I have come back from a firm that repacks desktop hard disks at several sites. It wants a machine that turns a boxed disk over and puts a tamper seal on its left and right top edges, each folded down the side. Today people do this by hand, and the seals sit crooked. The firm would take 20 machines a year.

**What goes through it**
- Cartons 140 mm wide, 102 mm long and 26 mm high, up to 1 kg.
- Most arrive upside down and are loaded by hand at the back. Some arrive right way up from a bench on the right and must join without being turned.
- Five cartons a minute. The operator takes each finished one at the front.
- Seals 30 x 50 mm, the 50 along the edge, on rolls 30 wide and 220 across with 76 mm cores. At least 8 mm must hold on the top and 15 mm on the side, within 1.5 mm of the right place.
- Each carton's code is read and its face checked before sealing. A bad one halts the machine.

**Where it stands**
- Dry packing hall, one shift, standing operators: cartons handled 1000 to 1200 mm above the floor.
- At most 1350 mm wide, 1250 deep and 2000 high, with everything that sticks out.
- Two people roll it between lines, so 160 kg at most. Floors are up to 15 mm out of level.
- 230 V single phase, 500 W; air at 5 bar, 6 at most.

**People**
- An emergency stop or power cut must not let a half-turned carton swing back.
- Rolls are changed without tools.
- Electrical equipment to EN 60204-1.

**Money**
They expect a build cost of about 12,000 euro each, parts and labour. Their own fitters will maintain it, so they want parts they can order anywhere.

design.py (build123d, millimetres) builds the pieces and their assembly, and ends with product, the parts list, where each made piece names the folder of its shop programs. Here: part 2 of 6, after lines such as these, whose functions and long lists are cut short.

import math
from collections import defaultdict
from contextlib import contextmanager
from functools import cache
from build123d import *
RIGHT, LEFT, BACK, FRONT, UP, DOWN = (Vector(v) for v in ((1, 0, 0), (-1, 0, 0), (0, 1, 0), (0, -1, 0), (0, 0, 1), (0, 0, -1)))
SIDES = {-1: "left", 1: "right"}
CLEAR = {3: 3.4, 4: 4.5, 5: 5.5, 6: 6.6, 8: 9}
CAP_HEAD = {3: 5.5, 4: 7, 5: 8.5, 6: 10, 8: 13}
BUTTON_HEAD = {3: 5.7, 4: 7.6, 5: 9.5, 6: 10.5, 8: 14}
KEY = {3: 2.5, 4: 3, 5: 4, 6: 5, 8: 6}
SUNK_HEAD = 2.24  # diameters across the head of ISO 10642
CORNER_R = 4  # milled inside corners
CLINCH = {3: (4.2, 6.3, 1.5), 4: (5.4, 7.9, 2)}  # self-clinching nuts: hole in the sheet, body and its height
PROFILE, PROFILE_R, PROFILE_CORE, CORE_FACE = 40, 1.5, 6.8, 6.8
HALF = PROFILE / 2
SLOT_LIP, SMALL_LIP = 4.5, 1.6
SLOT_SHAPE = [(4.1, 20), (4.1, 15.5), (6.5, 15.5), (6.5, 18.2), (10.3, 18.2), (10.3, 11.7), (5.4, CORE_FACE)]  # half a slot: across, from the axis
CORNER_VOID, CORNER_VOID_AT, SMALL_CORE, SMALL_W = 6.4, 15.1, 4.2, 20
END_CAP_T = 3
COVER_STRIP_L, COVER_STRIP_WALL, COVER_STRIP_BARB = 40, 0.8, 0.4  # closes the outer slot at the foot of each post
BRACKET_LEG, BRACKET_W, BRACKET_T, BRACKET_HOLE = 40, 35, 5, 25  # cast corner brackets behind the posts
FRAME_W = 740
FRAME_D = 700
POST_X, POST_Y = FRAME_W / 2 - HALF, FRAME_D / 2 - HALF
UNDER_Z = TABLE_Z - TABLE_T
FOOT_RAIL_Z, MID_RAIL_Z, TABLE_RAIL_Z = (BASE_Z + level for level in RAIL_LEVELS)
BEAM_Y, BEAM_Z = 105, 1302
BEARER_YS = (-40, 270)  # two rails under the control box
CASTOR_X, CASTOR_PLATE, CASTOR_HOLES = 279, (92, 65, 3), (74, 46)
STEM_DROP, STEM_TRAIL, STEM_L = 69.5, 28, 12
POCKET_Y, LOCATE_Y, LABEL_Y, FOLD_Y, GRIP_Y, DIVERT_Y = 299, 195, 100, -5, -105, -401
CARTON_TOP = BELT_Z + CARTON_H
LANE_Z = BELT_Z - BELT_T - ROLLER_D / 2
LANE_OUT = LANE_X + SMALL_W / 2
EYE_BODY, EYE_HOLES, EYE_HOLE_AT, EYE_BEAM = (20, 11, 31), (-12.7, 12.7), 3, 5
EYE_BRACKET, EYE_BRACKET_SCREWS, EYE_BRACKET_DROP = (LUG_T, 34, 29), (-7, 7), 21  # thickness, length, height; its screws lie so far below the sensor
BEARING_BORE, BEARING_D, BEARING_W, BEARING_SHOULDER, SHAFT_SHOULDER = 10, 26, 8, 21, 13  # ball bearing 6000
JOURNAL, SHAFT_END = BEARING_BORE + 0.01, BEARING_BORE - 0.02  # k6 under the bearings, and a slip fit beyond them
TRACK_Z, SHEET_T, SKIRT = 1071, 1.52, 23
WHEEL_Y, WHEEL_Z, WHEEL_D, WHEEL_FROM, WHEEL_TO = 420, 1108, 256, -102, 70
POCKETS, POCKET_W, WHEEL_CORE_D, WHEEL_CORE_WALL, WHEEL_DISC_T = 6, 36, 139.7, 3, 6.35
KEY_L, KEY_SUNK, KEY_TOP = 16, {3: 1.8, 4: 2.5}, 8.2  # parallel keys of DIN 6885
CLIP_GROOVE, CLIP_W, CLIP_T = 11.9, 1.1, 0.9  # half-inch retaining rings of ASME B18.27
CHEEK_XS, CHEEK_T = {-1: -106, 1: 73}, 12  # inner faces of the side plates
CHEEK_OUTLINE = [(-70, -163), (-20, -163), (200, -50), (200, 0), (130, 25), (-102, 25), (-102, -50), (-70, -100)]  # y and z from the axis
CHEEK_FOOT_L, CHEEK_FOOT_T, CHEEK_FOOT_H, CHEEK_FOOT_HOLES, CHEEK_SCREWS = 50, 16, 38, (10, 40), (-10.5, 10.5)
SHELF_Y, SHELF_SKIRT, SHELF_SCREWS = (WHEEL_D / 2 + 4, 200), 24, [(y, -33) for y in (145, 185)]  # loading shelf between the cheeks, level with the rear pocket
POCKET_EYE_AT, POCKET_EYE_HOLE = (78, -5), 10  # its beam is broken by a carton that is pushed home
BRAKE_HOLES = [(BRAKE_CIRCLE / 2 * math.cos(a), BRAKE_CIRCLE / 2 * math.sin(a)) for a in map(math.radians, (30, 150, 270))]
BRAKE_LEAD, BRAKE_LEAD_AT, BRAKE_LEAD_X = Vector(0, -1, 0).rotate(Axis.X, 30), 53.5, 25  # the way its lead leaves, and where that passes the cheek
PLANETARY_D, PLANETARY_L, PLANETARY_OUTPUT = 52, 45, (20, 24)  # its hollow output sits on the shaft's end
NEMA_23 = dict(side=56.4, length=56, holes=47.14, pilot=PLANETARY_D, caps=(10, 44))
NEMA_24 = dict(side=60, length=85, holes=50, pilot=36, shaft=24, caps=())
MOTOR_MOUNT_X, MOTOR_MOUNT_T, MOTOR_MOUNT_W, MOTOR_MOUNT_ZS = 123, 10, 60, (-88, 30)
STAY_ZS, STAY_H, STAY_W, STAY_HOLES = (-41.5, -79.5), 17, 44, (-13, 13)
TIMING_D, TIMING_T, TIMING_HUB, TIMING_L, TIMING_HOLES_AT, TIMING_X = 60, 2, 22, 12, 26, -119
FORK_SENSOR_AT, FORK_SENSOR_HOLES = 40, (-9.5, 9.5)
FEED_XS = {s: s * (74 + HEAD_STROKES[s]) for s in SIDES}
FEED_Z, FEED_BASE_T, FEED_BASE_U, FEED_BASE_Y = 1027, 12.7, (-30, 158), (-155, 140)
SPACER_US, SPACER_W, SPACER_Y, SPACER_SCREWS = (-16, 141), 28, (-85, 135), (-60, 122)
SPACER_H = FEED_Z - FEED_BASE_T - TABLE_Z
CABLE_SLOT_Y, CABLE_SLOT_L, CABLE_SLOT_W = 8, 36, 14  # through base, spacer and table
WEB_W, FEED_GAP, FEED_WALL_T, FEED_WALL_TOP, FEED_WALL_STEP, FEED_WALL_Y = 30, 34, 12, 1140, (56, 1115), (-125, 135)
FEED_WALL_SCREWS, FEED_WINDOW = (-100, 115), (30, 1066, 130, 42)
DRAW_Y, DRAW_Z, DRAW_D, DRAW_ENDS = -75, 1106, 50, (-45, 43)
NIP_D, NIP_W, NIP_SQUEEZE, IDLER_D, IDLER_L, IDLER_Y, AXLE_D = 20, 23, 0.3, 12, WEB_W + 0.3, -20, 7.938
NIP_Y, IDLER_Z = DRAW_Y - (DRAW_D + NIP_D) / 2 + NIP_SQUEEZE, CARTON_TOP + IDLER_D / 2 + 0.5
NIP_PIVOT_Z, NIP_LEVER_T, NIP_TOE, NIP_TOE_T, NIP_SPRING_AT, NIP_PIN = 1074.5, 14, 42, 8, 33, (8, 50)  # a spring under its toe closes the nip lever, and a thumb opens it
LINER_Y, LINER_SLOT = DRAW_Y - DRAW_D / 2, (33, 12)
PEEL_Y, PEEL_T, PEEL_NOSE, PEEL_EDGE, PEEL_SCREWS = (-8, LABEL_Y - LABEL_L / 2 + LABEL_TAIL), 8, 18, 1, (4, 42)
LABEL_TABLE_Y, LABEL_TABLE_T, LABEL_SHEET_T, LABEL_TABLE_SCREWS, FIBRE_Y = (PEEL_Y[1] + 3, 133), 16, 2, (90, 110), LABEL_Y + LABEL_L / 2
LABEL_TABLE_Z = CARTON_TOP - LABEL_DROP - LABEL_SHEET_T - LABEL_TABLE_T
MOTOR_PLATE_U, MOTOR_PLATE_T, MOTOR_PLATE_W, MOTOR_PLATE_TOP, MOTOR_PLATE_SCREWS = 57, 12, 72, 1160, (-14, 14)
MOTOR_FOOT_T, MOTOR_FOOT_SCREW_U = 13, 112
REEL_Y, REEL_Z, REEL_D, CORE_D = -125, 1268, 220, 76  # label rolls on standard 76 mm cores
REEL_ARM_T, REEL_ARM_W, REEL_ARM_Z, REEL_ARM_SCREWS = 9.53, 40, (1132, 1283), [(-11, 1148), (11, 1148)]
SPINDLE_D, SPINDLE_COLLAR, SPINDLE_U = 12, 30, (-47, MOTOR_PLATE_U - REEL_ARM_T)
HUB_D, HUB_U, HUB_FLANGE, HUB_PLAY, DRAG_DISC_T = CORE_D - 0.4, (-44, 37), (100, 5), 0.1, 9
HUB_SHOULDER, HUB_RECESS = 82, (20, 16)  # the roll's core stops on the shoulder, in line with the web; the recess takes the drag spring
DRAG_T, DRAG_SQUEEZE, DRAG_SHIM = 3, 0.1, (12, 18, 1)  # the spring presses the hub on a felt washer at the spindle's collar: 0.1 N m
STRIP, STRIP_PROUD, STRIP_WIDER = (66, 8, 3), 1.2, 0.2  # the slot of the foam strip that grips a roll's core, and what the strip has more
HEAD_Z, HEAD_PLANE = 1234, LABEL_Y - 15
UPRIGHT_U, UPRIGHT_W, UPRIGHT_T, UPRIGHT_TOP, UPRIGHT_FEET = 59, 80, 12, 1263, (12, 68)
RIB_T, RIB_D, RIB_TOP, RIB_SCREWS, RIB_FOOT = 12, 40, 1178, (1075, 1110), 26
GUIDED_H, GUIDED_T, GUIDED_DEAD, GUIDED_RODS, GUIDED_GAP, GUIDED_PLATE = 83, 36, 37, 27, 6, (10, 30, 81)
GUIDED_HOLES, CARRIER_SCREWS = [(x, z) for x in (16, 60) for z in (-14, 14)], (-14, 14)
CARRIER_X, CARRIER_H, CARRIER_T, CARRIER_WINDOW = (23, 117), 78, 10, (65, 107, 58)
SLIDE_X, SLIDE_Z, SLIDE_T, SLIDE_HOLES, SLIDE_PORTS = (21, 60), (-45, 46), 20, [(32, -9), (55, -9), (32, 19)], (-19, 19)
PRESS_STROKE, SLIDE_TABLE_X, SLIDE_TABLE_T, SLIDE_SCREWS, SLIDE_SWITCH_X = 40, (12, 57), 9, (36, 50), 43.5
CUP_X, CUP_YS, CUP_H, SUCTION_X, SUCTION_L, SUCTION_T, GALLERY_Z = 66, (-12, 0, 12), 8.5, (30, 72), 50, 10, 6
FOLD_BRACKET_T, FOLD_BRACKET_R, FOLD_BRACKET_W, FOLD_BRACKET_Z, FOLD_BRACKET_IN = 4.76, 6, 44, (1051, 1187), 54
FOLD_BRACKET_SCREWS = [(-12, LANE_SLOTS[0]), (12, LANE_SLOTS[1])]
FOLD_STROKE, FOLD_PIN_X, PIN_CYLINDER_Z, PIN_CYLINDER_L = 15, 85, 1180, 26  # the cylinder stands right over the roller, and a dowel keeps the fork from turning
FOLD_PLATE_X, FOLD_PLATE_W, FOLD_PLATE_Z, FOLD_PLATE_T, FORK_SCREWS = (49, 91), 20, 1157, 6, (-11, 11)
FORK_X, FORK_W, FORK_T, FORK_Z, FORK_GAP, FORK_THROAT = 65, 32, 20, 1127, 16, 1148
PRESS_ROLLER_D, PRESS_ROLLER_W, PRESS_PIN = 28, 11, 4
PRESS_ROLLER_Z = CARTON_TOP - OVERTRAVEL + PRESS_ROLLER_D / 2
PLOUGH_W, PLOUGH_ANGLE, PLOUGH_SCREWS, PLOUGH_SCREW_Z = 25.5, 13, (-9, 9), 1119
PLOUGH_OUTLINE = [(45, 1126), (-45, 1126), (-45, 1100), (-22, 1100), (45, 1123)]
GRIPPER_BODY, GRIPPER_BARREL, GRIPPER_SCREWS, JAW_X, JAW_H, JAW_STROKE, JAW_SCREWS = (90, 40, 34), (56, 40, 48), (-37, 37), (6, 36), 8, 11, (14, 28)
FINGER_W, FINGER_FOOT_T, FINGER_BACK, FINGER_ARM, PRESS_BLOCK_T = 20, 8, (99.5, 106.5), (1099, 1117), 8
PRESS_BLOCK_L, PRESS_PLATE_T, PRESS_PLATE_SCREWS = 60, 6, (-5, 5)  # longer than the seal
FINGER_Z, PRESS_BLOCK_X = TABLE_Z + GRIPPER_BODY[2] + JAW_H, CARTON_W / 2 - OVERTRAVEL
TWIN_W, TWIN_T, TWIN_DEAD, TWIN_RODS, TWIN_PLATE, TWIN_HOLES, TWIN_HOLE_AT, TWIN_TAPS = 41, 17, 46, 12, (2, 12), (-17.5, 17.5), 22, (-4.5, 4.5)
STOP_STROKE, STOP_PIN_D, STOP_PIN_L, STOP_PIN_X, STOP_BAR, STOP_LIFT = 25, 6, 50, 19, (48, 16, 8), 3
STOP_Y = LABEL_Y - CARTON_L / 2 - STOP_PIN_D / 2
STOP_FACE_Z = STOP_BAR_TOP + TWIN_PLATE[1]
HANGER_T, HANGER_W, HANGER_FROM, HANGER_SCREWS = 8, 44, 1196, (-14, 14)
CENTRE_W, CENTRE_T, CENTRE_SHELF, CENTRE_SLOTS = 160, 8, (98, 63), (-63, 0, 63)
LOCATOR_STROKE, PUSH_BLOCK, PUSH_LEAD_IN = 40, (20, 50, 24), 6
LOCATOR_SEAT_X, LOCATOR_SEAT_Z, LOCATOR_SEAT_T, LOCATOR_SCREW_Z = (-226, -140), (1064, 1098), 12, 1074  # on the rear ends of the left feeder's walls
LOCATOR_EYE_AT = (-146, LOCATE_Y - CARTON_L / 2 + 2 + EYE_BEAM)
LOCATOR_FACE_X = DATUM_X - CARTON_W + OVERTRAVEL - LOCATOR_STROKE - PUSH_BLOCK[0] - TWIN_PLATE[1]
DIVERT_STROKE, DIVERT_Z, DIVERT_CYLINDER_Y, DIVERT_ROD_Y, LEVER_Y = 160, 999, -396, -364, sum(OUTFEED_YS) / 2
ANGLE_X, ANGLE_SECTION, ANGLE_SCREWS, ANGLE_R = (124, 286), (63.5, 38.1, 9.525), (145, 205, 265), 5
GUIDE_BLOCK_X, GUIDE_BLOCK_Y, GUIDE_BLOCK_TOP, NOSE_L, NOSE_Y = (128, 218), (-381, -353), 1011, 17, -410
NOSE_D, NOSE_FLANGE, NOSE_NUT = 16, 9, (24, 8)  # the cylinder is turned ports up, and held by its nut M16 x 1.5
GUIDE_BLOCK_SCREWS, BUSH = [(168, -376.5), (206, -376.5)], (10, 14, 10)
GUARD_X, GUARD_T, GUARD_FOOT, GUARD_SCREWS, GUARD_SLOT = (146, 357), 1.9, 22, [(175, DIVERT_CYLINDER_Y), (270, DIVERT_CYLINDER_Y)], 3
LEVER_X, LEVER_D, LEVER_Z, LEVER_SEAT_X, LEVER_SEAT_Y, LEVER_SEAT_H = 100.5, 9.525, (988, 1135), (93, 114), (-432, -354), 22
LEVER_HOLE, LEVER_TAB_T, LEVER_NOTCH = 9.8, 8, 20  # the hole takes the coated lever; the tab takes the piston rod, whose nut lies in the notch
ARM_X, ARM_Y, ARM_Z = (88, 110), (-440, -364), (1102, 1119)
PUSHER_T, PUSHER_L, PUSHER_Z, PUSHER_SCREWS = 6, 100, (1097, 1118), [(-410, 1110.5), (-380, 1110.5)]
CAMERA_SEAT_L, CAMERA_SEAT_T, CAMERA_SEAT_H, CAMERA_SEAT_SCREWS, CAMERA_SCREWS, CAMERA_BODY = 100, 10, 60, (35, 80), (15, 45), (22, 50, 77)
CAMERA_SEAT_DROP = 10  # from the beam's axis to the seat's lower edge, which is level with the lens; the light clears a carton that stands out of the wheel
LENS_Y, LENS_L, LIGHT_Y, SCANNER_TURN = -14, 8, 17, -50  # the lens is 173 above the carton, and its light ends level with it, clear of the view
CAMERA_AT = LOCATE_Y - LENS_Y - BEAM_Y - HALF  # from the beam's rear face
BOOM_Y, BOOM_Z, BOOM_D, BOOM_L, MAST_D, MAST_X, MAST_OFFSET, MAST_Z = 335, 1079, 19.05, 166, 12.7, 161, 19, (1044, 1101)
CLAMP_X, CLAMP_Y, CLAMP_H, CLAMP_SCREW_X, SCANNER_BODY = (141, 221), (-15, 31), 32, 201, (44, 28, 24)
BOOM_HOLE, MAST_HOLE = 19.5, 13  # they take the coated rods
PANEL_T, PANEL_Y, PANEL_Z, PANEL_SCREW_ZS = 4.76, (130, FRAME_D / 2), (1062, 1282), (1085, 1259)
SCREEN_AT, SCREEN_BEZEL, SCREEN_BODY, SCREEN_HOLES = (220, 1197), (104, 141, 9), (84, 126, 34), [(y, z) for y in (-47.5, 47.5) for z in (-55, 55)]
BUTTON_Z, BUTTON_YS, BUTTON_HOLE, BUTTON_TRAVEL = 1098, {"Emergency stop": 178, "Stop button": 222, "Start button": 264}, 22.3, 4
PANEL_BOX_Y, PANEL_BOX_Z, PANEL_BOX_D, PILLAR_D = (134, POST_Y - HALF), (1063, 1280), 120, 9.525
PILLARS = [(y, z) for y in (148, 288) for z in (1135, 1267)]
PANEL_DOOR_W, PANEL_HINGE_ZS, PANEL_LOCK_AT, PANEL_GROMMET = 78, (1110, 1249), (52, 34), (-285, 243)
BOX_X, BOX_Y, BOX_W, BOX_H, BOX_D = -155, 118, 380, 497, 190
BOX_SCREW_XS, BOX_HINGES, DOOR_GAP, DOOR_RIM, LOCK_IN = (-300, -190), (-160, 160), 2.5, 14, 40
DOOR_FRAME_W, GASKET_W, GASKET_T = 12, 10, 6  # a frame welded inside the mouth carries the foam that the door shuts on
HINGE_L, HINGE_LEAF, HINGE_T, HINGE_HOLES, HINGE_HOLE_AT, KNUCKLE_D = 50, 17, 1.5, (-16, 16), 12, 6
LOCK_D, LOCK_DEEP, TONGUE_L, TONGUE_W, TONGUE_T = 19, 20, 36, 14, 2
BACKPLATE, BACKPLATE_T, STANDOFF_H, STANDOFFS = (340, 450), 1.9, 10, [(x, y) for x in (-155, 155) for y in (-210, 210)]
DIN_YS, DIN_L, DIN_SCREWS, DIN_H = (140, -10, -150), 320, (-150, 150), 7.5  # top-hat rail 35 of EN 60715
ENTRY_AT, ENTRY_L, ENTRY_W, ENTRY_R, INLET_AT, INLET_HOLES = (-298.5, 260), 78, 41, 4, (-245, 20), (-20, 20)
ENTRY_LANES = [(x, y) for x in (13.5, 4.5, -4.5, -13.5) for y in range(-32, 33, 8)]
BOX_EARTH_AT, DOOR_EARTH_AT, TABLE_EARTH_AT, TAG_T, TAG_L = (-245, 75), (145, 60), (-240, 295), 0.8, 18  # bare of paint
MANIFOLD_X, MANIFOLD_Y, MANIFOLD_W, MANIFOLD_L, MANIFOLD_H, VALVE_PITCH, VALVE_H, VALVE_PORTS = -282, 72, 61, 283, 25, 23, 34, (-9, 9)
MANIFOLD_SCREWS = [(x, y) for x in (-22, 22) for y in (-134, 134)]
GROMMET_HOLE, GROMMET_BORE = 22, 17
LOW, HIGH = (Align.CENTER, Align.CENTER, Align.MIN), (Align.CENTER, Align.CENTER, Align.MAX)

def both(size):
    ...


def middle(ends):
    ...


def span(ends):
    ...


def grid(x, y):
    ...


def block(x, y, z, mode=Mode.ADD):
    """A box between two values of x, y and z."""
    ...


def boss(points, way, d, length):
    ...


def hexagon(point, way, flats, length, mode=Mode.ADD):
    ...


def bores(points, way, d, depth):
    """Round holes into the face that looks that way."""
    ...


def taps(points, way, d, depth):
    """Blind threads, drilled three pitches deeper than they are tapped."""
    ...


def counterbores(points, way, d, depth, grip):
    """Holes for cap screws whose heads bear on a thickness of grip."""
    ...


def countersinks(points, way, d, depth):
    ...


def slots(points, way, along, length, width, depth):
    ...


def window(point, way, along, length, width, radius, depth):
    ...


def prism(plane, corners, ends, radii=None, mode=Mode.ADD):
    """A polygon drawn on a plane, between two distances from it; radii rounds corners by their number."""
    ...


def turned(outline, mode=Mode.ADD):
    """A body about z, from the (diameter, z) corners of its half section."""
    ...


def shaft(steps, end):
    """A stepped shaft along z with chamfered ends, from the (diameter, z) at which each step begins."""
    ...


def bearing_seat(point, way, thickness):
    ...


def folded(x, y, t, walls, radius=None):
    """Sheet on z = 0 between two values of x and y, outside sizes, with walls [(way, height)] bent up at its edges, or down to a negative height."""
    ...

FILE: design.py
def cheek_screws():
    return [(CHEEK_OUTLINE[0][0] + CHEEK_FOOT_T / 2, TABLE_RAIL_Z - WHEEL_Z + z) for z in CHEEK_SCREWS]


def stay_screws():
    return [(y, z) for y in STAY_HOLES for z in STAY_ZS]


def pocket_eye_seat():
    """The middle of the top edge of the pocket sensor's bracket, from the wheel's axis."""
    return Vector(CHEEK_XS[-1] - CHEEK_T, POCKET_EYE_AT[0] + EYE_BEAM, POCKET_EYE_AT[1] - EYE_BODY[1] / 2)


def make_wheel_cheek(side):
    inward = LEFT * side
    with BuildPart() as cheek:
        prism(Plane.YZ, CHEEK_OUTLINE, (0, side * CHEEK_T), dict.fromkeys(range(2, 7), 10))
        bearing_seat((0, 0, 0), inward, CHEEK_T)
        counterbores([(0, y, z) for y, z in cheek_screws()], inward, 5, CHEEK_T, 6.5)
        bores([(0, y, z) for y, z in SHELF_SCREWS], inward, CLEAR[4], CHEEK_T)
        if side > 0:
            bores([(0, y, z) for y, z in stay_screws()], inward, 5, CHEEK_T)
            countersinks([(0, BOOM_Y - WHEEL_Y, BOOM_Z - WHEEL_Z)], inward, 6, CHEEK_T)
        else:
            _, eye_y, eye_z = pocket_eye_seat()
            bores([(0, FORK_SENSOR_AT, z) for z in FORK_SENSOR_HOLES], inward, 3, CHEEK_T)
            bores([(0, y, z) for y, z in BRAKE_HOLES], inward, 4, CHEEK_T)
            bores([BRAKE_LEAD * BRAKE_LEAD_AT], inward, 7, CHEEK_T)
            bores([(0, *POCKET_EYE_AT)], inward, POCKET_EYE_HOLE, CHEEK_T)
            bores([(0, eye_y + y, eye_z - EYE_BRACKET_DROP) for y in EYE_BRACKET_SCREWS], inward, 5, CHEEK_T)
    return cheek.part


def make_loading_shelf():
    """It is fitted upside down."""
    with BuildPart() as shelf:
        folded(list(CHEEK_XS.values()), [-y for y in SHELF_Y[::-1]], SHEET_T, [(LEFT, SHELF_SKIRT), (RIGHT, SHELF_SKIRT)])
        for side, x in CHEEK_XS.items():
            bores([(x, -y, -POCKET_W / 2 - z) for y, z in SHELF_SCREWS], RIGHT * side, CLINCH[4][0], SHEET_T)
    return shelf.part


def make_cheek_foot():
    with BuildPart() as foot:
        block((0, CHEEK_FOOT_L), (0, CHEEK_FOOT_T), both(CHEEK_FOOT_H))
        bores([(x, 0, 0) for x in CHEEK_FOOT_HOLES], FRONT, CLEAR[6], CHEEK_FOOT_T)
        taps([(0, CHEEK_FOOT_T / 2, z) for z in CHEEK_SCREWS], LEFT, 5, 11)
    return foot.part


def make_motor_stay():
    length = MOTOR_MOUNT_X - CHEEK_XS[1] - CHEEK_T
    with BuildPart() as stay:
        block((0, length), both(STAY_W), both(STAY_H))
        bores([(0, y, 0) for y in STAY_HOLES], LEFT, CLEAR[5], length)
    return stay.part


def make_wheel_motor_mount():
    with BuildPart() as mount:
        block((0, MOTOR_MOUNT_T), both(MOTOR_MOUNT_W), MOTOR_MOUNT_ZS)
        bores([(0, 0, 0)], LEFT, PLANETARY_D + 0.5, MOTOR_MOUNT_T)
        bores([(0, y, z) for y, z in grid(NEMA_23["holes"], NEMA_23["holes"])], LEFT, 4, MOTOR_MOUNT_T)
        bores([(0, y, z) for y, z in stay_screws()], LEFT, CLEAR[5] + 0.5, MOTOR_MOUNT_T)  # the gearbox centres itself on the shaft before these screws are tightened
    return mount.part


def make_timing_wheel():
    disc = TIMING_L - TIMING_T
    with BuildPart() as wheel:
        turned([(BEARING_BORE, 0), (TIMING_HUB, 0), (TIMING_HUB, disc), (TIMING_D, disc), (TIMING_D, TIMING_L), (BEARING_BORE, TIMING_L)])
        with PolarLocations(TIMING_HOLES_AT, POCKETS):
            Cylinder(1.25, TIMING_L, align=LOW, mode=Mode.SUBTRACT)  # a window for each pocket
        bores([(0, TIMING_HUB / 2, disc / 2 - 1)], BACK, 4, TIMING_HUB / 2)
    return wheel.part


# ---------------------------------------------------------------- label feeders

def upright_y(side):
    return HEAD_PLANE + side * GUIDED_T / 2


def feed_base_screws(side):
    """Countersunk screws up through a feeder's base: u, y, thread and length."""
    walls = [(s * (FEED_GAP + FEED_WALL_T) / 2, y, 5, 25) for s in SIDES for y in FEED_WALL_SCREWS]
    motor = [(MOTOR_PLATE_U + MOTOR_PLATE_T / 2, DRAW_Y + y, 5, 40) for y in MOTOR_PLATE_SCREWS] + [(MOTOR_FOOT_SCREW_U, DRAW_Y, 5, 25)]
    upright = [(UPRIGHT_U + x, upright_y(side) + side * UPRIGHT_T / 2, 6, 25) for x in UPRIGHT_FEET]
    return walls + motor + upright + [(UPRIGHT_U + UPRIGHT_W / 2, upright_y(side) - side * RIB_FOOT, 6, 25)]


def make_feed_base(side):
    with BuildPart() as base:
        block([side * u for u in FEED_BASE_U], FEED_BASE_Y, (-FEED_BASE_T, 0))
        fillet(base.edges().filter_by(Axis.Z), 4)
        for u, y, d, _ in feed_base_screws(side):
            countersinks([(side * u, y, -FEED_BASE_T)], DOWN, d, FEED_BASE_T)
        bores([(side * u, y, 0) for u in SPACER_US for y in SPACER_SCREWS], UP, 6, FEED_BASE_T)
        slots([(side * SPACER_US[1], CABLE_SLOT_Y, 0)], UP, BACK, CABLE_SLOT_L, CABLE_SLOT_W, FEED_BASE_T)
        window((0, LINER_Y, 0), UP, RIGHT, *LINER_SLOT, 2, FEED_BASE_T)
        bores([(0, NIP_Y - NIP_SPRING_AT, 0)], UP, NIP_PIN[0] - 0.02, FEED_BASE_T)
    return base.part


def make_feed_spacer():
    with BuildPart() as spacer:
        block(both(SPACER_W), SPACER_Y, (0, SPACER_H))
        bores([(0, y, 0) for y in SPACER_SCREWS], DOWN, CLEAR[6], SPACER_H)
        slots([(0, CABLE_SLOT_Y, 0)], DOWN, BACK, CABLE_SLOT_L, CABLE_SLOT_W, SPACER_H)
    return spacer.part


def feed_wall_screws():
    return [(NIP_Y, NIP_PIVOT_Z), (IDLER_Y, IDLER_Z), *[(y, CARTON_TOP - PEEL_T / 2) for y in PEEL_SCREWS], *[(y, LABEL_TABLE_Z + 6) for y in LABEL_TABLE_SCREWS]]


def make_feed_wall(side):
    (front, rear), (step, low) = FEED_WALL_Y, FEED_WALL_STEP
    corners = [(front, FEED_Z), (rear, FEED_Z), (rear, low), (step, low), (step, FEED_WALL_TOP), (front, FEED_WALL_TOP)]
    window_y, window_z, length, height = FEED_WINDOW
    with BuildPart() as wall:
        prism(Plane.YZ, [(y, z - FEED_Z) for y, z in corners], (0, side * FEED_WALL_T), {3: 7, 4: 6, 5: 6})
        window((0, window_y, window_z - FEED_Z), LEFT * side, BACK, length, height, 10, FEED_WALL_T)
        bearing_seat((0, DRAW_Y, DRAW_Z - FEED_Z), LEFT * side, FEED_WALL_T)
        countersinks([(side * FEED_WALL_T, y, z - FEED_Z) for y, z in feed_wall_screws()], RIGHT * side, 4, FEED_WALL_T)
        taps([(side * FEED_WALL_T / 2, y, 0) for y in FEED_WALL_SCREWS], DOWN, 5, 14)
        taps([(side * FEED_WALL_T / 2, rear, LOCATOR_SCREW_Z - FEED_Z)], BACK, 5, 15)
    return wall.part


def make_draw_roller():
    face = FEED_GAP / 2
    with BuildPart() as roller:  # its rim is knurled
        shaft([(SHAFT_END, DRAW_ENDS[0]), (JOURNAL, -face - BEARING_W), (SHAFT_SHOULDER, -face), (DRAW_D, 1 - face), (SHAFT_SHOULDER, face - 1), (JOURNAL, face),
               (SHAFT_END, face + BEARING_W)], DRAW_ENDS[1])
    return roller.part


def make_roller_axle():
    with BuildPart() as axle:
        shaft([(AXLE_D, -FEED_GAP / 2)], FEED_GAP / 2)
        for end in (UP, DOWN):
            taps([end * FEED_GAP / 2], end, 4, 10)
    return axle.part


def make_nip_lever():
    half, width, arm = NIP_LEVER_T / 2, FEED_GAP - 1, DRAW_Z - NIP_PIVOT_Z
    with BuildPart() as lever:
        block(both(width), both(NIP_LEVER_T), (-half, arm + half))
        block(both(width), (-NIP_TOE, 0), (-half, NIP_TOE_T - half))
        block(both(NIP_W + 1), both(NIP_LEVER_T), (arm - NIP_D / 2 - 2, arm + half), Mode.SUBTRACT)
        bores([(width / 2, 0, 0)], RIGHT, 8, width)
        bores([(width / 2, 0, arm)], RIGHT, NIP_PIN[0] - 0.02, width)
    return lever.part


def make_spring(size):
    with BuildPart() as spring:
        Cylinder(size["outer"] / 2, size["fitted_length"], align=LOW)
        Hole(size["outer"] / 2 - size["wire"])
    return spring.part


def make_web_idler():
    with BuildPart() as idler:
        Cylinder(IDLER_D / 2, IDLER_L)
        Hole(8.1 / 2)
    return idler.part


def side_taps(places):
    for way in (LEFT, RIGHT):
        taps([way * FEED_GAP / 2 + (0, y, z) for y, z in places], way, 4, 10)


def make_peel_plate():
    front, edge = PEEL_Y
    with BuildPart() as plate:
        prism(Plane.YZ, [(front, -PEEL_T), (edge - PEEL_NOSE, -PEEL_T), (edge, -PEEL_EDGE), (edge, 0), (front, 0)], both(FEED_GAP), {0: 3, 2: 0.4, 3: 0.4, 4: 3})
        side_taps([(y, -PEEL_T / 2) for y in PEEL_SCREWS])
    return plate.part


def make_label_table():
    with BuildPart() as table:
        block(both(FEED_GAP), [y - LABEL_Y for y in LABEL_TABLE_Y], (0, LABEL_TABLE_T))
        side_taps([(y - LABEL_Y, 6) for y in LABEL_TABLE_SCREWS])
        bores([(0, FIBRE_Y - LABEL_Y, 0)], DOWN, 6, LABEL_TABLE_T)
    return table.part


def make_release_sheet():
    with BuildPart() as sheet:
        block(both(FEED_GAP - 1), [y - LABEL_Y for y in LABEL_TABLE_Y], (0, LABEL_SHEET_T))
        bores([(0, FIBRE_Y - LABEL_Y, 0)], DOWN, 5, LABEL_SHEET_T)
    return sheet.part


def make_feed_motor_foot():
    with BuildPart() as foot:
        block((0, FEED_BASE_U[1] - MOTOR_PLATE_U), both(MOTOR_PLATE_W), (0, MOTOR_FOOT_T))
        fillet(foot.edges().filter_by(Axis.Z).group_by(Axis.X)[-1], 5)
        bores([(MOTOR_PLATE_T / 2, y, 0) for y in MOTOR_PLATE_SCREWS], DOWN, CLEAR[5], MOTOR_FOOT_T)
        bores([(MOTOR_FOOT_SCREW_U - MOTOR_PLATE_U, 0, 0)], DOWN, 5, MOTOR_FOOT_T)
    return foot.part


def make_feed_motor_plate():
    bottom = FEED_Z + MOTOR_FOOT_T - DRAW_Z
    with BuildPart() as plate:
        block((0, MOTOR_PLATE_T), both(MOTOR_PLATE_W), (bottom, MOTOR_PLATE_TOP - DRAW_Z))
        bores([(0, 0, 0)], LEFT, NEMA_24["pilot"] + 0.2, MOTOR_PLATE_T)
        bores([(0, y, z) for y, z in grid(NEMA_24["holes"], NEMA_24["holes"])], LEFT, 4, MOTOR_PLATE_T)
        bores([(0, y, z - DRAW_Z) for y, z in REEL_ARM_SCREWS], LEFT, CLEAR[5], MOTOR_PLATE_T)
        taps([(MOTOR_PLATE_T / 2, y, bottom) for y in MOTOR_PLATE_SCREWS], DOWN, 5, 16)
    return plate.part


def make_reel_arm():
    half, lean, (low, top), knee = REEL_ARM_W / 2, DRAW_Y - REEL_Y, [z - REEL_Z for z in REEL_ARM_Z], MOTOR_PLATE_TOP - REEL_Z
    corners = [(lean - half, low), (lean + half, low), (lean + half, knee), (half - 4, top), (-half, top), (-half, -10), (lean - half, knee)]
    with BuildPart() as arm:
        prism(Plane.YZ, corners, both(REEL_ARM_T), {2: 20, 3: 12, 4: 12, 5: 20, 6: 20})
        bores([(REEL_ARM_T / 2, lean + y, z - REEL_Z) for y, z in REEL_ARM_SCREWS], RIGHT, 5, REEL_ARM_T)
        bores([(REEL_ARM_T / 2, 0, 0)], RIGHT, CLEAR[6], REEL_ARM_T)
    return arm.part


def make_reel_spindle():
    tip, root = SPINDLE_U
    with BuildPart() as spindle:
        shaft([(SPINDLE_D - HUB_PLAY, tip), (SPINDLE_COLLAR, HUB_U[1] + DRAG_T - DRAG_SQUEEZE)], root)
        taps([(0, 0, root)], UP, 6, 17)
        taps([(0, 0, tip)], DOWN, 6, 13)
    return spindle.part


def make_reel_hub():
    (inner, outer), (flange, thick), (length, width, depth) = HUB_U, HUB_FLANGE, STRIP
    with BuildPart() as hub:
        turned([(SPINDLE_D, inner), (HUB_D - 2, inner), (HUB_D, inner + 1), (HUB_D, WEB_W / 2), (HUB_SHOULDER, WEB_W / 2), (HUB_SHOULDER, outer - thick), (flange, outer - thick),
                (flange, outer), (SPINDLE_D, outer)])
        bores([(0, 0, inner)], DOWN, *HUB_RECESS)
        slots([(HUB_SHOULDER / 2, 0, middle((inner, outer - thick)) - 1)], RIGHT, UP, length, width, depth + (HUB_SHOULDER - CORE_D) / 2)
    return hub.part


def make_drag_disc():
    with BuildPart() as disc:
        turned([(CLEAR[6], 0), (CORE_D - 1, 0), (CORE_D - 1, DRAG_DISC_T - 1), (CORE_D - 3, DRAG_DISC_T), (CLEAR[6], DRAG_DISC_T)])
    return disc.part


def make_drag_washer():
    with BuildPart() as washer:
        Cylinder(SPINDLE_COLLAR / 2, DRAG_T, align=LOW)
        Hole(SPINDLE_D / 2 + 0.5)
    return washer.part


# ---------------------------------------------------------------- heads

def make_upright():
    with BuildPart() as upright:
        block((0, UPRIGHT_W), (0, UPRIGHT_T), (0, UPRIGHT_TOP - FEED_Z))
        chamfer(upright.edges().filter_by(Axis.Y).group_by(Axis.Z)[-1], 3)
        counterbores([(x, UPRIGHT_T, HEAD_Z + z - FEED_Z) for x, z in GUIDED_HOLES] + [(UPRIGHT_W / 2, UPRIGHT_T, z - FEED_Z) for z in RIB_SCREWS], BACK, 5, UPRIGHT_T, 6.5)
        taps([(x, UPRIGHT_T / 2, 0) for x in UPRIGHT_FEET], DOWN, 6, 14)
    return upright.part


def make_upright_rib():
    with BuildPart() as rib:
        prism(Plane.YZ, [(0, 0), (0, RIB_TOP - FEED_Z), (-16, RIB_TOP - FEED_Z), (-RIB_D, 25), (-RIB_D, 0)], both(RIB_T))
        taps([(0, 0, z - FEED_Z) for z in RIB_SCREWS], BACK, 5, 11)
        taps([(0, -RIB_FOOT, 0)], DOWN, 6, 14)
    return rib.part


@cache
def make_carrier():
    left, right, height = CARRIER_WINDOW
    with BuildPart() as carrier:
        block(CARRIER_X, both(CARRIER_T), both(CARRIER_H))
        window((middle((left, right)), CARRIER_T / 2, 0), BACK, RIGHT, right - left, height, CORNER_R, CARRIER_T)
        bores([(x, CARRIER_T / 2, z) for x, z in SLIDE_HOLES], BACK, 3, CARRIER_T)
        bores([(CARRIER_X[1], 0, z) for z in CARRIER_SCREWS], RIGHT, CLEAR[4], span(CARRIER_X))  # they run on through the plate, for the key
    return carrier.part


def make_suction_plate():
    mouth = (CUP_X, SUCTION_L / 2, GALLERY_Z)
    with BuildPart() as plate:
        block(SUCTION_X, both(SUCTION_L), (0, SUCTION_T))
        counterbores([(x, 0, 0) for x in SLIDE_SCREWS], DOWN, 4, SUCTION_T, 5.5)
        bores([mouth], BACK, 4.2, SUCTION_L / 2 - CUP_YS[0] + 3)  # vacuum gallery
        bores([mouth], BACK, 5, 5.5)
        bores([(CUP_X, y, 0) for y in CUP_YS], DOWN, 5, 5.7)
        bores([(CUP_X, y, 0) for y in CUP_YS], DOWN, 4.2, 7)
    return plate.part


# ---------------------------------------------------------------- fold station and side gripper

def make_fold_bracket():
    """Its top flange lies on z = 0 with the leg at +x; it is fitted upside down."""
    low, top = FOLD_BRACKET_Z
    back = LANE_OUT + FOLD_BRACKET_T
    with BuildPart() as bracket:
        folded((FOLD_BRACKET_IN, back), both(FOLD_BRACKET_W), FOLD_BRACKET_T, [(RIGHT, top - low)], FOLD_BRACKET_R)
        bores([(back, -y, top - LANE_Z - z) for y, z in FOLD_BRACKET_SCREWS], RIGHT, CLEAR[5], FOLD_BRACKET_T)
        bores([(back, y, top - PLOUGH_SCREW_Z) for y in PLOUGH_SCREWS], RIGHT, CLEAR[4], FOLD_BRACKET_T)
        bores([(FORK_X, 0, 0)], DOWN, 10, FOLD_BRACKET_T)  # M10 x 1 for the pin cylinder
        bores([(FOLD_PIN_X, 0, 0)], DOWN, PRESS_PIN + 0.2, FOLD_BRACKET_T)
    return bracket.part


def make_fold_plough(side, flare=True):
    """Its outer face lies on x = 0."""
    nose, heel, inner = PLOUGH_OUTLINE[0][0], PLOUGH_OUTLINE[3][0], -side * PLOUGH_W
    outline = [(y, z - PLOUGH_SCREW_Z) for y, z in PLOUGH_OUTLINE]
    with BuildPart() as plough:
        prism(Plane.YZ, outline, (inner, 0), {3: 30})
        taps([(0, y, 0) for y in PLOUGH_SCREWS], RIGHT * side, 4, 13)
        if flare:
            prism(Plane.XY, [(inner, heel), (inner + side * (nose - heel) * math.tan(math.radians(PLOUGH_ANGLE)), nose), (inner, nose)], (outline[2][1], outline[0][1]), mode=Mode.SUBTRACT)
    return plough.part


def make_fold_plate():
    with BuildPart() as plate:
        block(FOLD_PLATE_X, both(FOLD_PLATE_W), (0, FOLD_PLATE_T))
        countersinks([(FORK_X + x, 0, FOLD_PLATE_T) for x in FORK_SCREWS], UP, 3, FOLD_PLATE_T)
        bores([(FORK_X, 0, FOLD_PLATE_T)], UP, 3, FOLD_PLATE_T)
        bores([(FOLD_PIN_X, 0, FOLD_PLATE_T)], UP, PRESS_PIN - 0.02, FOLD_PLATE_T)
    return plate.part


def make_roller_fork():
    top, throat, low = FOLD_PLATE_Z - PRESS_ROLLER_Z, FORK_THROAT - PRESS_ROLLER_Z, FORK_Z - PRESS_ROLLER_Z
    with BuildPart() as fork:
        block(both(FORK_W), both(FORK_T), (low, top))
        block(both(FORK_GAP), both(FORK_T), (low, throat), Mode.SUBTRACT)
        taps([(x, 0, top) for x in FORK_SCREWS], UP, 3, 7)
        bores([(FORK_W / 2, 0, 0)], RIGHT, PRESS_PIN - 0.02, FORK_W)
    return fork.part


def make_press_roller():
    hub, tread, bore = (FORK_GAP - 0.6) / 2, PRESS_ROLLER_W / 2, PRESS_PIN + 0.1
    with BuildPart() as roller:
        turned([(bore, -hub), (8, -hub), (8, -tread), (PRESS_ROLLER_D, -tread), (PRESS_ROLLER_D, tread), (8, tread), (8, hub), (bore, hub)])
    return roller.part

def make_gripper_finger():
    (inner, outer), (under, top) = FINGER_BACK, [z - FINGER_Z for z in FINGER_ARM]
    tip = PRESS_BLOCK_X + PRESS_BLOCK_T + PRESS_PLATE_T
    corners = [(JAW_X[0], 0), (outer, 0), (outer, top), (tip, top), (tip, under), (inner, under), (inner, FINGER_FOOT_T), (JAW_X[0], FINGER_FOOT_T)]
    with BuildPart() as finger:
        prism(Plane.XZ, corners, both(FINGER_W), {1: 3, 2: 3, 5: 4.5, 6: 4.5})
        countersinks([(x, 0, FINGER_FOOT_T) for x in JAW_SCREWS], UP, 5, FINGER_FOOT_T)
        countersinks([(outer, y, middle((under, top))) for y in PRESS_PLATE_SCREWS], RIGHT, 3, outer - tip)
    return finger.part


def make_press_plate():
    with BuildPart() as plate:
        block(both(span(FINGER_ARM)), both(PRESS_BLOCK_L), (0, PRESS_PLATE_T))
        fillet(plate.edges().filter_by(Axis.Z), 2)
        bores([(0, y, 0) for y in PRESS_PLATE_SCREWS], DOWN, 3, PRESS_PLATE_T)
    return plate.part


def make_press_block():
    with BuildPart() as pad:
        block(both(span(FINGER_ARM)), both(PRESS_BLOCK_L), (0, PRESS_BLOCK_T))
        fillet(pad.edges().filter_by(Axis.Z), 2)
    return pad.part


# ---------------------------------------------------------------- stop and locator

def make_centre_bracket():
    width, reach = CENTRE_SHELF
    with BuildPart() as bracket:
        block(both(CENTRE_W), (-CENTRE_T, 0), (0, PROFILE))
        block(both(width), (-reach, 0), (0, CENTRE_T))
        for x in both(width - CENTRE_T):
            block((x - CENTRE_T / 2, x + CENTRE_T / 2), (-reach, 0), (0, PROFILE))
        fillet([e for e in bracket.edges().filter_by(Axis.Z) if abs(e.center().Y + CENTRE_T) < 0.01 and abs(e.center().X) < CENTRE_W / 2 - 1], 6.5)
        slots([(x, 0, HALF) for x in CENTRE_SLOTS], BACK, UP, 14, CLEAR[6], CENTRE_T)
        bores([(-(TWIN_T + HANGER_T) / 2, STOP_Y + y - BEAM_Y + HALF, 0) for y in HANGER_SCREWS], DOWN, CLEAR[4], CENTRE_T)
    return bracket.part


def make_stop_hanger():
    top = BEAM_Z - HALF - STOP_FACE_Z
    with BuildPart() as hanger:
        block((-HANGER_T, 0), both(HANGER_W), (HANGER_FROM - STOP_FACE_Z, top))
        bores([(0, y, TWIN_HOLE_AT) for y in TWIN_HOLES], RIGHT, 3, HANGER_T)
        taps([(-HANGER_T / 2, y, top) for y in HANGER_SCREWS], UP, 4, 10)
    return hanger.part


def make_stop_bar():
    length, width, thick = STOP_BAR
    with BuildPart() as bar:
        block(both(length), both(width), (-thick, 0))
        bores([(0, y, 0) for y in TWIN_TAPS], UP, CLEAR[3], thick)
        bores([(s * STOP_PIN_X, 0, 0) for s in SIDES], UP, STOP_PIN_D - 0.02, thick)
    return bar.part


def make_locator_seat():
    front, low = FEED_WALL_Y[1] - LOCATE_Y, -span(LOCATOR_SEAT_Z)
    with BuildPart() as seat:
        block(LOCATOR_SEAT_X, (front, TWIN_W / 2 + 1.5), (-LOCATOR_SEAT_T, 0))
        block(LOCATOR_SEAT_X, (front, front + LOCATOR_SEAT_T), (low, 0))
        bores([(FEED_XS[-1] + u, front, LOCATOR_SCREW_Z - LOCATOR_SEAT_Z[1]) for u in both(FEED_GAP + FEED_WALL_T)], FRONT, CLEAR[5], LOCATOR_SEAT_T)
        bores([(LOCATOR_FACE_X - TWIN_HOLE_AT, y, 0) for y in TWIN_HOLES], UP, 3, LOCATOR_SEAT_T)
        taps([(LOCATOR_EYE_AT[0], LOCATOR_EYE_AT[1] - LOCATE_Y + y, 0) for y in EYE_HOLES], UP, 3, 7)
    return seat.part


def make_push_block():
    thick, (front, rear), height = PUSH_BLOCK[0], both(PUSH_BLOCK[1]), PUSH_BLOCK[2]
    with BuildPart() as pad:
        prism(Plane.XY, [(0, front), (thick, front), (thick, rear - PUSH_LEAD_IN), (thick - PUSH_LEAD_IN, rear), (0, rear)], both(height))
        countersinks([(thick, y, 0) for y in TWIN_TAPS], RIGHT, 3, thick)
    return pad.part


# ---------------------------------------------------------------- diverter

def make_diverter_seat():
    """A length of angle with its corner on the x axis; it is fitted upside down."""
    shelf, leg, wall = ANGLE_SECTION
    under = lambda points: [(x - ANGLE_X[0], -FRAME_D / 2 - y, 0) for x, y in points]
    with BuildPart() as seat:
        prism(Plane.YZ, [(0, 0), (shelf, 0), (shelf, wall), (wall, wall), (wall, leg), (0, leg)], (0, span(ANGLE_X)))
        fillet(seat.edges().filter_by(Axis.Y).group_by(Axis.Z)[-1] + seat.edges().filter_by(Axis.Z).group_by(Axis.Y)[-1], ANGLE_R)
        bores([(x - ANGLE_X[0], 0, HALF) for x in ANGLE_SCREWS], FRONT, CLEAR[6], wall)
        bores(under(GUIDE_BLOCK_SCREWS), DOWN, CLEAR[4], wall)
        bores(under(GUARD_SCREWS), DOWN, 4, wall)
    return seat.part


def make_guide_block():
    x0, y0, bottom = GUIDE_BLOCK_X[0], DIVERT_ROD_Y, UNDER_Z - DIVERT_Z
    length, (front, rear), nose = span(GUIDE_BLOCK_X), [y - y0 for y in GUIDE_BLOCK_Y], NOSE_Y - y0
    with BuildPart() as guide:
        prism(Plane.XY, [(0, nose), (NOSE_FLANGE, nose), (NOSE_FLANGE, front - 3), (NOSE_FLANGE + 3, front), (length, front), (length, rear), (0, rear)], (bottom, GUIDE_BLOCK_TOP - DIVERT_Z))
        bores([(NOSE_FLANGE + 7, front - 3, bottom)], DOWN, 14, GUIDE_BLOCK_TOP - UNDER_Z)  # corner relief
        bores([(0, 0, 0)], LEFT, BUSH[1], length)
        bores([(0, DIVERT_CYLINDER_Y - y0, 0)], LEFT, NOSE_D + 0.5, NOSE_FLANGE)
        taps([(x - x0, y - y0, bottom) for x, y in GUIDE_BLOCK_SCREWS], DOWN, 4, 8)
    return guide.part


def make_cylinder_guard():
    front = NOSE_Y - 2
    with BuildPart() as guard:
        folded((0, span(GUARD_X)), (0, GUARD_FOOT), GUARD_T, [(FRONT, GUIDE_BLOCK_TOP - UNDER_Z)])
        bores([(x - GUARD_X[0], y - front, 0) for x, y in GUARD_SCREWS], DOWN, CLEAR[4], GUARD_T)
        slots([(span(GUARD_X) / 2, 0, DIVERT_Z - UNDER_Z)], FRONT, RIGHT, span(GUARD_X) - 12, GUARD_SLOT, GUARD_T)
    return guard.part


def make_lever_seat():
    x, y, top = [v - LEVER_X for v in LEVER_SEAT_X], [v - LEVER_Y for v in LEVER_SEAT_Y], LEVER_SEAT_H / 2
    rod, piston = DIVERT_ROD_Y - LEVER_Y, DIVERT_CYLINDER_Y - LEVER_Y
    tab, (near, far) = x[1] - LEVER_TAB_T, [piston + v for v in both(LEVER_NOTCH)]
    with BuildPart() as seat:
        prism(Plane.XY, [(x[0], y[0]), (x[1], y[0]), (x[1], y[1]), (x[0], y[1]), (x[0], far), (tab, far), (tab, near), (x[0], near)], both(LEVER_SEAT_H), {5: CORNER_R, 6: CORNER_R})
        bores([(0, 0, top)], UP, LEVER_HOLE, LEVER_SEAT_H)
        bores([(x[1], 0, 0)], RIGHT, 6, x[1])
        bores([(x[1], rod, 0)], RIGHT, BUSH[0], span(x))
        bores([(middle(x), rod, top)], UP, 5, top)
        bores([(x[1], piston, 0)], RIGHT, CLEAR[6], LEVER_TAB_T)
    return seat.part


def make_diverter_lever():
    with BuildPart() as lever:
        shaft([(LEVER_D, 0)], span(LEVER_Z))
    return lever.part


def make_pusher_arm():
    x, y, height = [v - LEVER_X for v in ARM_X], [v - LEVER_Y for v in ARM_Y], span(ARM_Z)
    with BuildPart() as arm:
        block(x, y, (0, height))
        bores([(0, 0, height)], UP, LEVER_HOLE, height)
        bores([(0, y[0], height / 2)], FRONT, 6, -y[0])
        taps([(x[0], at - LEVER_Y, z - ARM_Z[0]) for at, z in PUSHER_SCREWS], LEFT, 4, 12)
    return arm.part


def make_pusher():
    with BuildPart() as pusher:
        block((-PUSHER_T, 0), both(PUSHER_L), (0, span(PUSHER_Z)))
        countersinks([(-PUSHER_T, y - DIVERT_Y, z - PUSHER_Z[0]) for y, z in PUSHER_SCREWS], LEFT, 4, PUSHER_T)
    return pusher.part


# ---------------------------------------------------------------- camera and scanner mounts

def make_camera_seat():
    """A length of angle with its corner on the z axis."""
    leg, wall = CAMERA_SEAT_L, CAMERA_SEAT_T
    with BuildPart() as seat:
        prism(Plane.XY, [(0, 0), (leg, 0), (leg, wall), (wall, wall), (wall, leg), (0, leg)], (0, CAMERA_SEAT_H), {3: CORNER_R})
        bores([(x, 0, CAMERA_SEAT_DROP) for x in CAMERA_SEAT_SCREWS], FRONT, CLEAR[6], wall)
        bores([(0, CAMERA_AT, LENS_L + z) for z in CAMERA_SCREWS], LEFT, CLEAR[3], wall)
    return seat.part


def make_scanner_boom():
    with BuildPart() as boom:
        shaft([(BOOM_D, 0)], BOOM_L)
        taps([(0, 0, 0)], DOWN, 6, 15)
    return boom.part


def make_scanner_mast():
    with BuildPart() as mast:
        shaft([(MAST_D, -span(MAST_Z))], 0)
        taps([(0, 0, 0)], UP, 5, 13)
    return mast.part


def make_cross_clamp():
    x = [v - MAST_X for v in CLAMP_X]
    with BuildPart() as clamp:
        block(x, CLAMP_Y, both(CLAMP_H))
        bores([(x[1], 0, 0)], RIGHT, BOOM_HOLE, span(x))
        bores([(0, MAST_OFFSET, CLAMP_H / 2)], UP, MAST_HOLE, CLAMP_H)
        bores([(CLAMP_SCREW_X - MAST_X, CLAMP_Y[1], 0)], BACK, 6, CLAMP_Y[1])
        bores([(0, CLAMP_Y[1], 0)], BACK, 5, CLAMP_Y[1] - MAST_OFFSET)
    return clamp.part


# ---------------------------------------------------------------- operator panel and control box

def make_operator_panel():
    at = lambda points: [(0, y - SCREEN_AT[0], z - SCREEN_AT[1]) for y, z in points]
    with BuildPart() as panel:
        block((-PANEL_T, 0), [y - SCREEN_AT[0] for y in PANEL_Y], [z - SCREEN_AT[1] for z in PANEL_Z])
        fillet(panel.edges().filter_by(Axis.X), 4)
        window((0, 0, 0), RIGHT, BACK, SCREEN_BODY[0] + 1, SCREEN_BODY[1] + 1, 1, PANEL_T)
        bores([(0, y, z) for y, z in SCREEN_HOLES], RIGHT, CLEAR[3], PANEL_T)
        bores(at((y, BUTTON_Z) for y in BUTTON_YS.values()), RIGHT, BUTTON_HOLE, PANEL_T)
        bores(at((POST_Y, z) for z in PANEL_SCREW_ZS), RIGHT, CLEAR[6], PANEL_T)
        bores(at(PILLARS), RIGHT, CLEAR[4], PANEL_T)
    return panel.part


def make_panel_pillar():
    length = PANEL_BOX_D - SHEET_T
    with BuildPart() as pillar:
        Cylinder(PILLAR_D / 2, length, align=LOW)
        taps([(0, 0, 0)], DOWN, 4, 10)
        taps([(0, 0, length)], UP, 4, 10)
    return pillar.part


def make_panel_box():
    """Its x runs to the front from the door's edge, y up, and z toward the panel."""
    rear, low = PANEL_BOX_Y[1], PANEL_BOX_Z[0]
    with BuildPart() as box:
        folded((0, span(PANEL_BOX_Y)), (0, span(PANEL_BOX_Z)), SHEET_T, [(way, PANEL_BOX_D) for way in (FRONT, BACK, RIGHT)])
        bores([(rear - y, z - low, 0) for y, z in PILLARS], DOWN, 5, SHEET_T)
        bores([(HINGE_HOLE_AT - SHEET_T, z + dz - low, 0) for z in PANEL_HINGE_ZS for dz in HINGE_HOLES], DOWN, CLINCH[3][0], SHEET_T)
        bores([(rear - PANEL_GROMMET[1], 0, PANEL_BOX_D - FRAME_W / 2 - PANEL_GROMMET[0])], FRONT, GROMMET_HOLE, SHEET_T)
        window((LOCK_DEEP + TONGUE_T / 2 - SHEET_T, 0, PANEL_LOCK_AT[0]), FRONT, UP, 40, TONGUE_T + 1, 0.5, SHEET_T)
    return box.part


def make_panel_door():
    low = PANEL_BOX_Z[0]
    with BuildPart() as door:
        block((-1 - PANEL_DOOR_W, -1), (-SHEET_T, 0), (0, span(PANEL_BOX_Z)))
        fillet(door.edges().filter_by(Axis.Y), 2)
        bores([(-HINGE_HOLE_AT, 0, z + dz - low) for z in PANEL_HINGE_ZS for dz in HINGE_HOLES], BACK, CLINCH[3][0], SHEET_T)
        bores([(-PANEL_LOCK_AT[0], 0, PANEL_LOCK_AT[1])], BACK, LOCK_D + 0.2, SHEET_T)
    return door.part


def make_control_box():
    top = lambda points: [(BOX_Y - y, BOX_H / 2, BOX_X - x) for x, y in points]
    bottom = lambda points: [(BOX_Y - y, -BOX_H / 2, BOX_X - x) for x, y in points]
    with BuildPart() as box:  # its four corner seams are welded
        folded(both(BOX_W), both(BOX_H), SHEET_T, [(way, BOX_D) for way in (FRONT, BACK, LEFT, RIGHT)])
        bores([(x, y, 0) for x, y in STANDOFFS], DOWN, 7.1, SHEET_T)
        bores(top((MANIFOLD_X + x, MANIFOLD_Y + y) for x, y in MANIFOLD_SCREWS), BACK, 5, SHEET_T)
        window(*top([ENTRY_AT]), BACK, RIGHT, ENTRY_L, ENTRY_W, ENTRY_R, SHEET_T)
        bores(bottom((x, y) for x in BOX_SCREW_XS for y in BEARER_YS), FRONT, 7.5, SHEET_T)
        bores(bottom([BOX_EARTH_AT]), FRONT, 4, SHEET_T)  # for the earth stud
        window(*bottom([INLET_AT]), FRONT, RIGHT, 28, 20, 2, SHEET_T)
        bores(bottom((INLET_AT[0], INLET_AT[1] + y) for y in INLET_HOLES), FRONT, CLINCH[3][0], SHEET_T)
        bores([(BOX_W / 2, y + dy, BOX_D - HINGE_HOLE_AT) for y in BOX_HINGES for dy in HINGE_HOLES], RIGHT, CLINCH[3][0], SHEET_T)
    return box.part


def box_mouth(inset, width, thick):
    """A flat ring that lies so far inside the box's walls."""
    outside = [size - 2 * (SHEET_T + inset) for size in (BOX_W, BOX_H)]
    with BuildPart() as ring:
        block(*map(both, outside), (0, thick))
        window((0, 0, thick), UP, RIGHT, *[size - 2 * width for size in outside], 3, thick)
    return ring.part


def make_door_frame():
    return box_mouth(0, DOOR_FRAME_W, SHEET_T)


def make_door_gasket():
    return box_mouth(DOOR_FRAME_W - GASKET_W, GASKET_W, GASKET_T)


def make_control_box_door():
    gap = 2 * (SHEET_T + DOOR_GAP)
    with BuildPart() as door:
        folded(both(BOX_W - gap), both(BOX_H - gap), SHEET_T, [(way, DOOR_RIM) for way in (FRONT, BACK, LEFT, RIGHT)])
        bores([(BOX_W / 2 - HINGE_HOLE_AT, y + dy, 0) for y in BOX_HINGES for dy in HINGE_HOLES], DOWN, CLINCH[3][0], SHEET_T)
        bores([(DOOR_EARTH_AT[0], -DOOR_EARTH_AT[1], 0)], DOWN, 4, SHEET_T)  # for the earth stud
        bores([(LOCK_IN - BOX_W / 2, 0, 0)], DOWN, LOCK_D + 0.2, SHEET_T)
    return door.part


def make_back_plate():
    with BuildPart() as plate:
        block(both(BACKPLATE[0]), both(BACKPLATE[1]), (0, BACKPLATE_T))
        fillet(plate.edges().filter_by(Axis.Z), 4)
        bores([(x, y, 0) for x, y in STANDOFFS], DOWN, 5, BACKPLATE_T)
        bores([(x, y, 0) for x in DIN_SCREWS for y in DIN_YS], DOWN, CLINCH[4][0], BACKPLATE_T)
    return plate.part


# ---------------------------------------------------------------- bought: fasteners and small parts

ORIGIN = (0, 0, 0)


def make_cap_screw(d, length):
    with BuildPart() as screw:
        turned([(0, -length), (d, -length), (d, 0), (CAP_HEAD[d], 0), (CAP_HEAD[d], 0.9 * d), (0.9 * CAP_HEAD[d], d), (0, d)])
        hexagon((0, 0, d), DOWN, KEY[d], 0.55 * d, Mode.SUBTRACT)
    return screw.part


def make_button_screw(d, length):
    head, high = BUTTON_HEAD[d], 0.55 * d
    with BuildPart() as screw:
        turned([(0, -length), (d, -length), (d, 0), (head, 0), (head, 0.3 * high), (0.55 * head, high), (0, high)])
        hexagon((0, 0, high), DOWN, 0.63 * d, 0.35 * d, Mode.SUBTRACT)
    return screw.part


def make_sunk_screw(d, length):
    with BuildPart() as screw:
        turned([(0, -length), (d, -length), (d, (1 - SUNK_HEAD) * d / 2), (SUNK_HEAD * d, 0), (0, 0)])
        hexagon(ORIGIN, DOWN, 0.63 * d, 0.37 * d, Mode.SUBTRACT)
    return screw.part


def make_set_screw(d, length):
    with BuildPart() as screw:
        turned([(0, -length), (0.75 * d, -length), (d, d / 8 - length), (d, 0), (0, 0)])
        hexagon(ORIGIN, DOWN, d / 2, 0.4 * d, Mode.SUBTRACT)
    return screw.part


def make_nut(d, flats, height):
    with BuildPart() as nut:
        hexagon(ORIGIN, UP, flats, height)
        Hole(d / 2)
    return nut.part


def make_locking_nut():
    with BuildPart() as nut:
        hexagon(ORIGIN, UP, 7, 3.2)
        turned([(0, 3.2), (6.6, 3.2), (5.6, 5), (0, 5)])
        Hole(2)
    return nut.part


def make_clinch_nut(d):
    shank, body, height = CLINCH[d]
    with BuildPart() as nut:
        turned([(d, -0.9), (shank, -0.9), (shank, 0), (body, 0), (body, height), (d, height)])
    return nut.part


def make_earth_stud():
    with BuildPart() as stud:
        turned([(0, 0), (4, 0), (4, 9.5), (3, 10), (0, 10)])
    return stud.part


def make_earth_tag():
    with BuildPart() as tag:
        Cylinder(4.25, TAG_T, align=LOW)
        block((0, TAG_L), both(4), (0, TAG_T))
        boss([(TAG_L, 0, 2.4)], LEFT, 4.6, 10)
        Hole(2.15)
    return tag.part


def make_end_cap():
    with BuildPart() as cap:
        block(both(PROFILE), both(PROFILE), (0, END_CAP_T))
        fillet(cap.edges().filter_by(Axis.Z), PROFILE_R)
        with GridLocations(2 * CORNER_VOID_AT, 2 * CORNER_VOID_AT, 2, 2):
            Box(CORNER_VOID + 0.06, CORNER_VOID + 0.06, 8, align=HIGH)  # pegs with crush ribs
    return cap.part


def make_slot_cover():
    """Its face lies on y = 0, flush with the profile's."""
    half, wall, deep = SLOT_SHAPE[0][0], COVER_STRIP_WALL, SLOT_LIP + 1.5
    leg = [(half, 0), (half, -SLOT_LIP), (half + COVER_STRIP_BARB, -SLOT_LIP), (half - wall / 2, -deep), (half - wall, -deep), (half - wall, -wall)]
    with BuildPart() as cover:
        prism(Plane.XY, leg + [(-x, y) for x, y in leg[::-1]], (0, COVER_STRIP_L))
    return cover.part


def make_ring(bore, outside, length):
    with BuildPart() as ring:
        Cylinder(outside / 2, length, align=LOW)
        Hole(bore / 2)
    return ring.part


def make_dowel(d, length):
    with BuildPart() as pin:
        shaft([(d, 0)], length)
    return pin.part


def make_hammer_nut(d, length, width, thick, bevel, rib):
    with BuildPart() as nut:
        prism(Plane.YZ, [(-length / 2, 0), (-length / 2, bevel - thick), (bevel - length / 2, -thick), (length / 2 - bevel, -thick), (length / 2, bevel - thick), (length / 2, 0)], both(width))
        block(both(width), both(width), (0, rib))
        fillet([e for e in nut.edges().filter_by(Axis.Z) if e.center().X * e.center().Y > 0 and e.center().Z > 0], 0.45 * width)  # two corners are round, so that it turns one way
        with BuildSketch(Plane.XY.offset(rib)) as plan:
            Rectangle(width, length)
            fillet([v for v in plan.vertices() if v.X * v.Y > 0], 0.45 * width)
        extrude(amount=-thick - rib, mode=Mode.INTERSECT)
        Hole(d / 2)
    return nut.part


def make_corner_bracket():
    leg, t = BRACKET_LEG, BRACKET_T
    with BuildPart() as bracket:
        prism(Plane.XZ, [(0, 0), (leg, 0), (leg, t), (t, leg), (0, leg)], both(BRACKET_W))
        block((t, leg), both(BRACKET_W - 6), (t, leg), Mode.SUBTRACT)
        bores([(BRACKET_HOLE, 0, t)], UP, 7, t)
        bores([(t, 0, BRACKET_HOLE)], RIGHT, 7, t)
    return bracket.part


def make_key(width):
    with BuildPart() as key:
        with BuildSketch():
            SlotOverall(KEY_L, width)
        extrude(amount=width)
    return key.part


def make_circlip():
    with BuildPart() as clip:
        with BuildSketch():
            with Locations((-0.4, 0)):
                Circle(7.7)
            with Locations((7, 0)):
                RectangleRounded(4, 7.6, 1.5)
            Circle(CLIP_GROOVE / 2, mode=Mode.SUBTRACT)
            with Locations((7, 0)):
                Rectangle(6, 1, mode=Mode.SUBTRACT)
        extrude(amount=CLIP_T)
    return clip.part


def make_grommet():
    with BuildPart() as bush:
        turned([(GROMMET_BORE, 1.5), (GROMMET_HOLE + 4, 1.5), (GROMMET_HOLE + 4, 0), (GROMMET_HOLE + 0.4, 0), (GROMMET_HOLE + 0.4, -8), (GROMMET_BORE, -8)])
    return bush.part


def make_cable_entry():
    with BuildPart() as entry:
        for grow, amount in ((8, 2), (0.4, -5)):
            with BuildSketch():
                RectangleRounded(ENTRY_W + grow, ENTRY_L + grow, ENTRY_R + grow / 2)
            extrude(amount=amount)
        bores([(x, y, 2) for x, y in ENTRY_LANES], UP, 6.2, 7)  # a membrane in each hole grips its lead
    return entry.part


# ---------------------------------------------------------------- bought: castors and feet

def make_castor_plate():
    length, width, thick = CASTOR_PLATE
    with BuildPart() as plate:
        with BuildSketch():
            RectangleRounded(length, width, 7)
        extrude(amount=-thick)
        boss([ORIGIN], DOWN, 56, 11)
        boss([ORIGIN], DOWN, 12, 17)
        bores([(x, y, 0) for x, y in grid(*CASTOR_HOLES)], UP, 9, thick)
    return plate.part


def make_castor_stem():
    with BuildPart() as stem:
        turned([(0, STEM_L), (8, STEM_L), (8, 0), (24, 0), (24, -4), (53, -4), (53, -11), (12, -11), (12, -17), (0, -17)])
    return stem.part
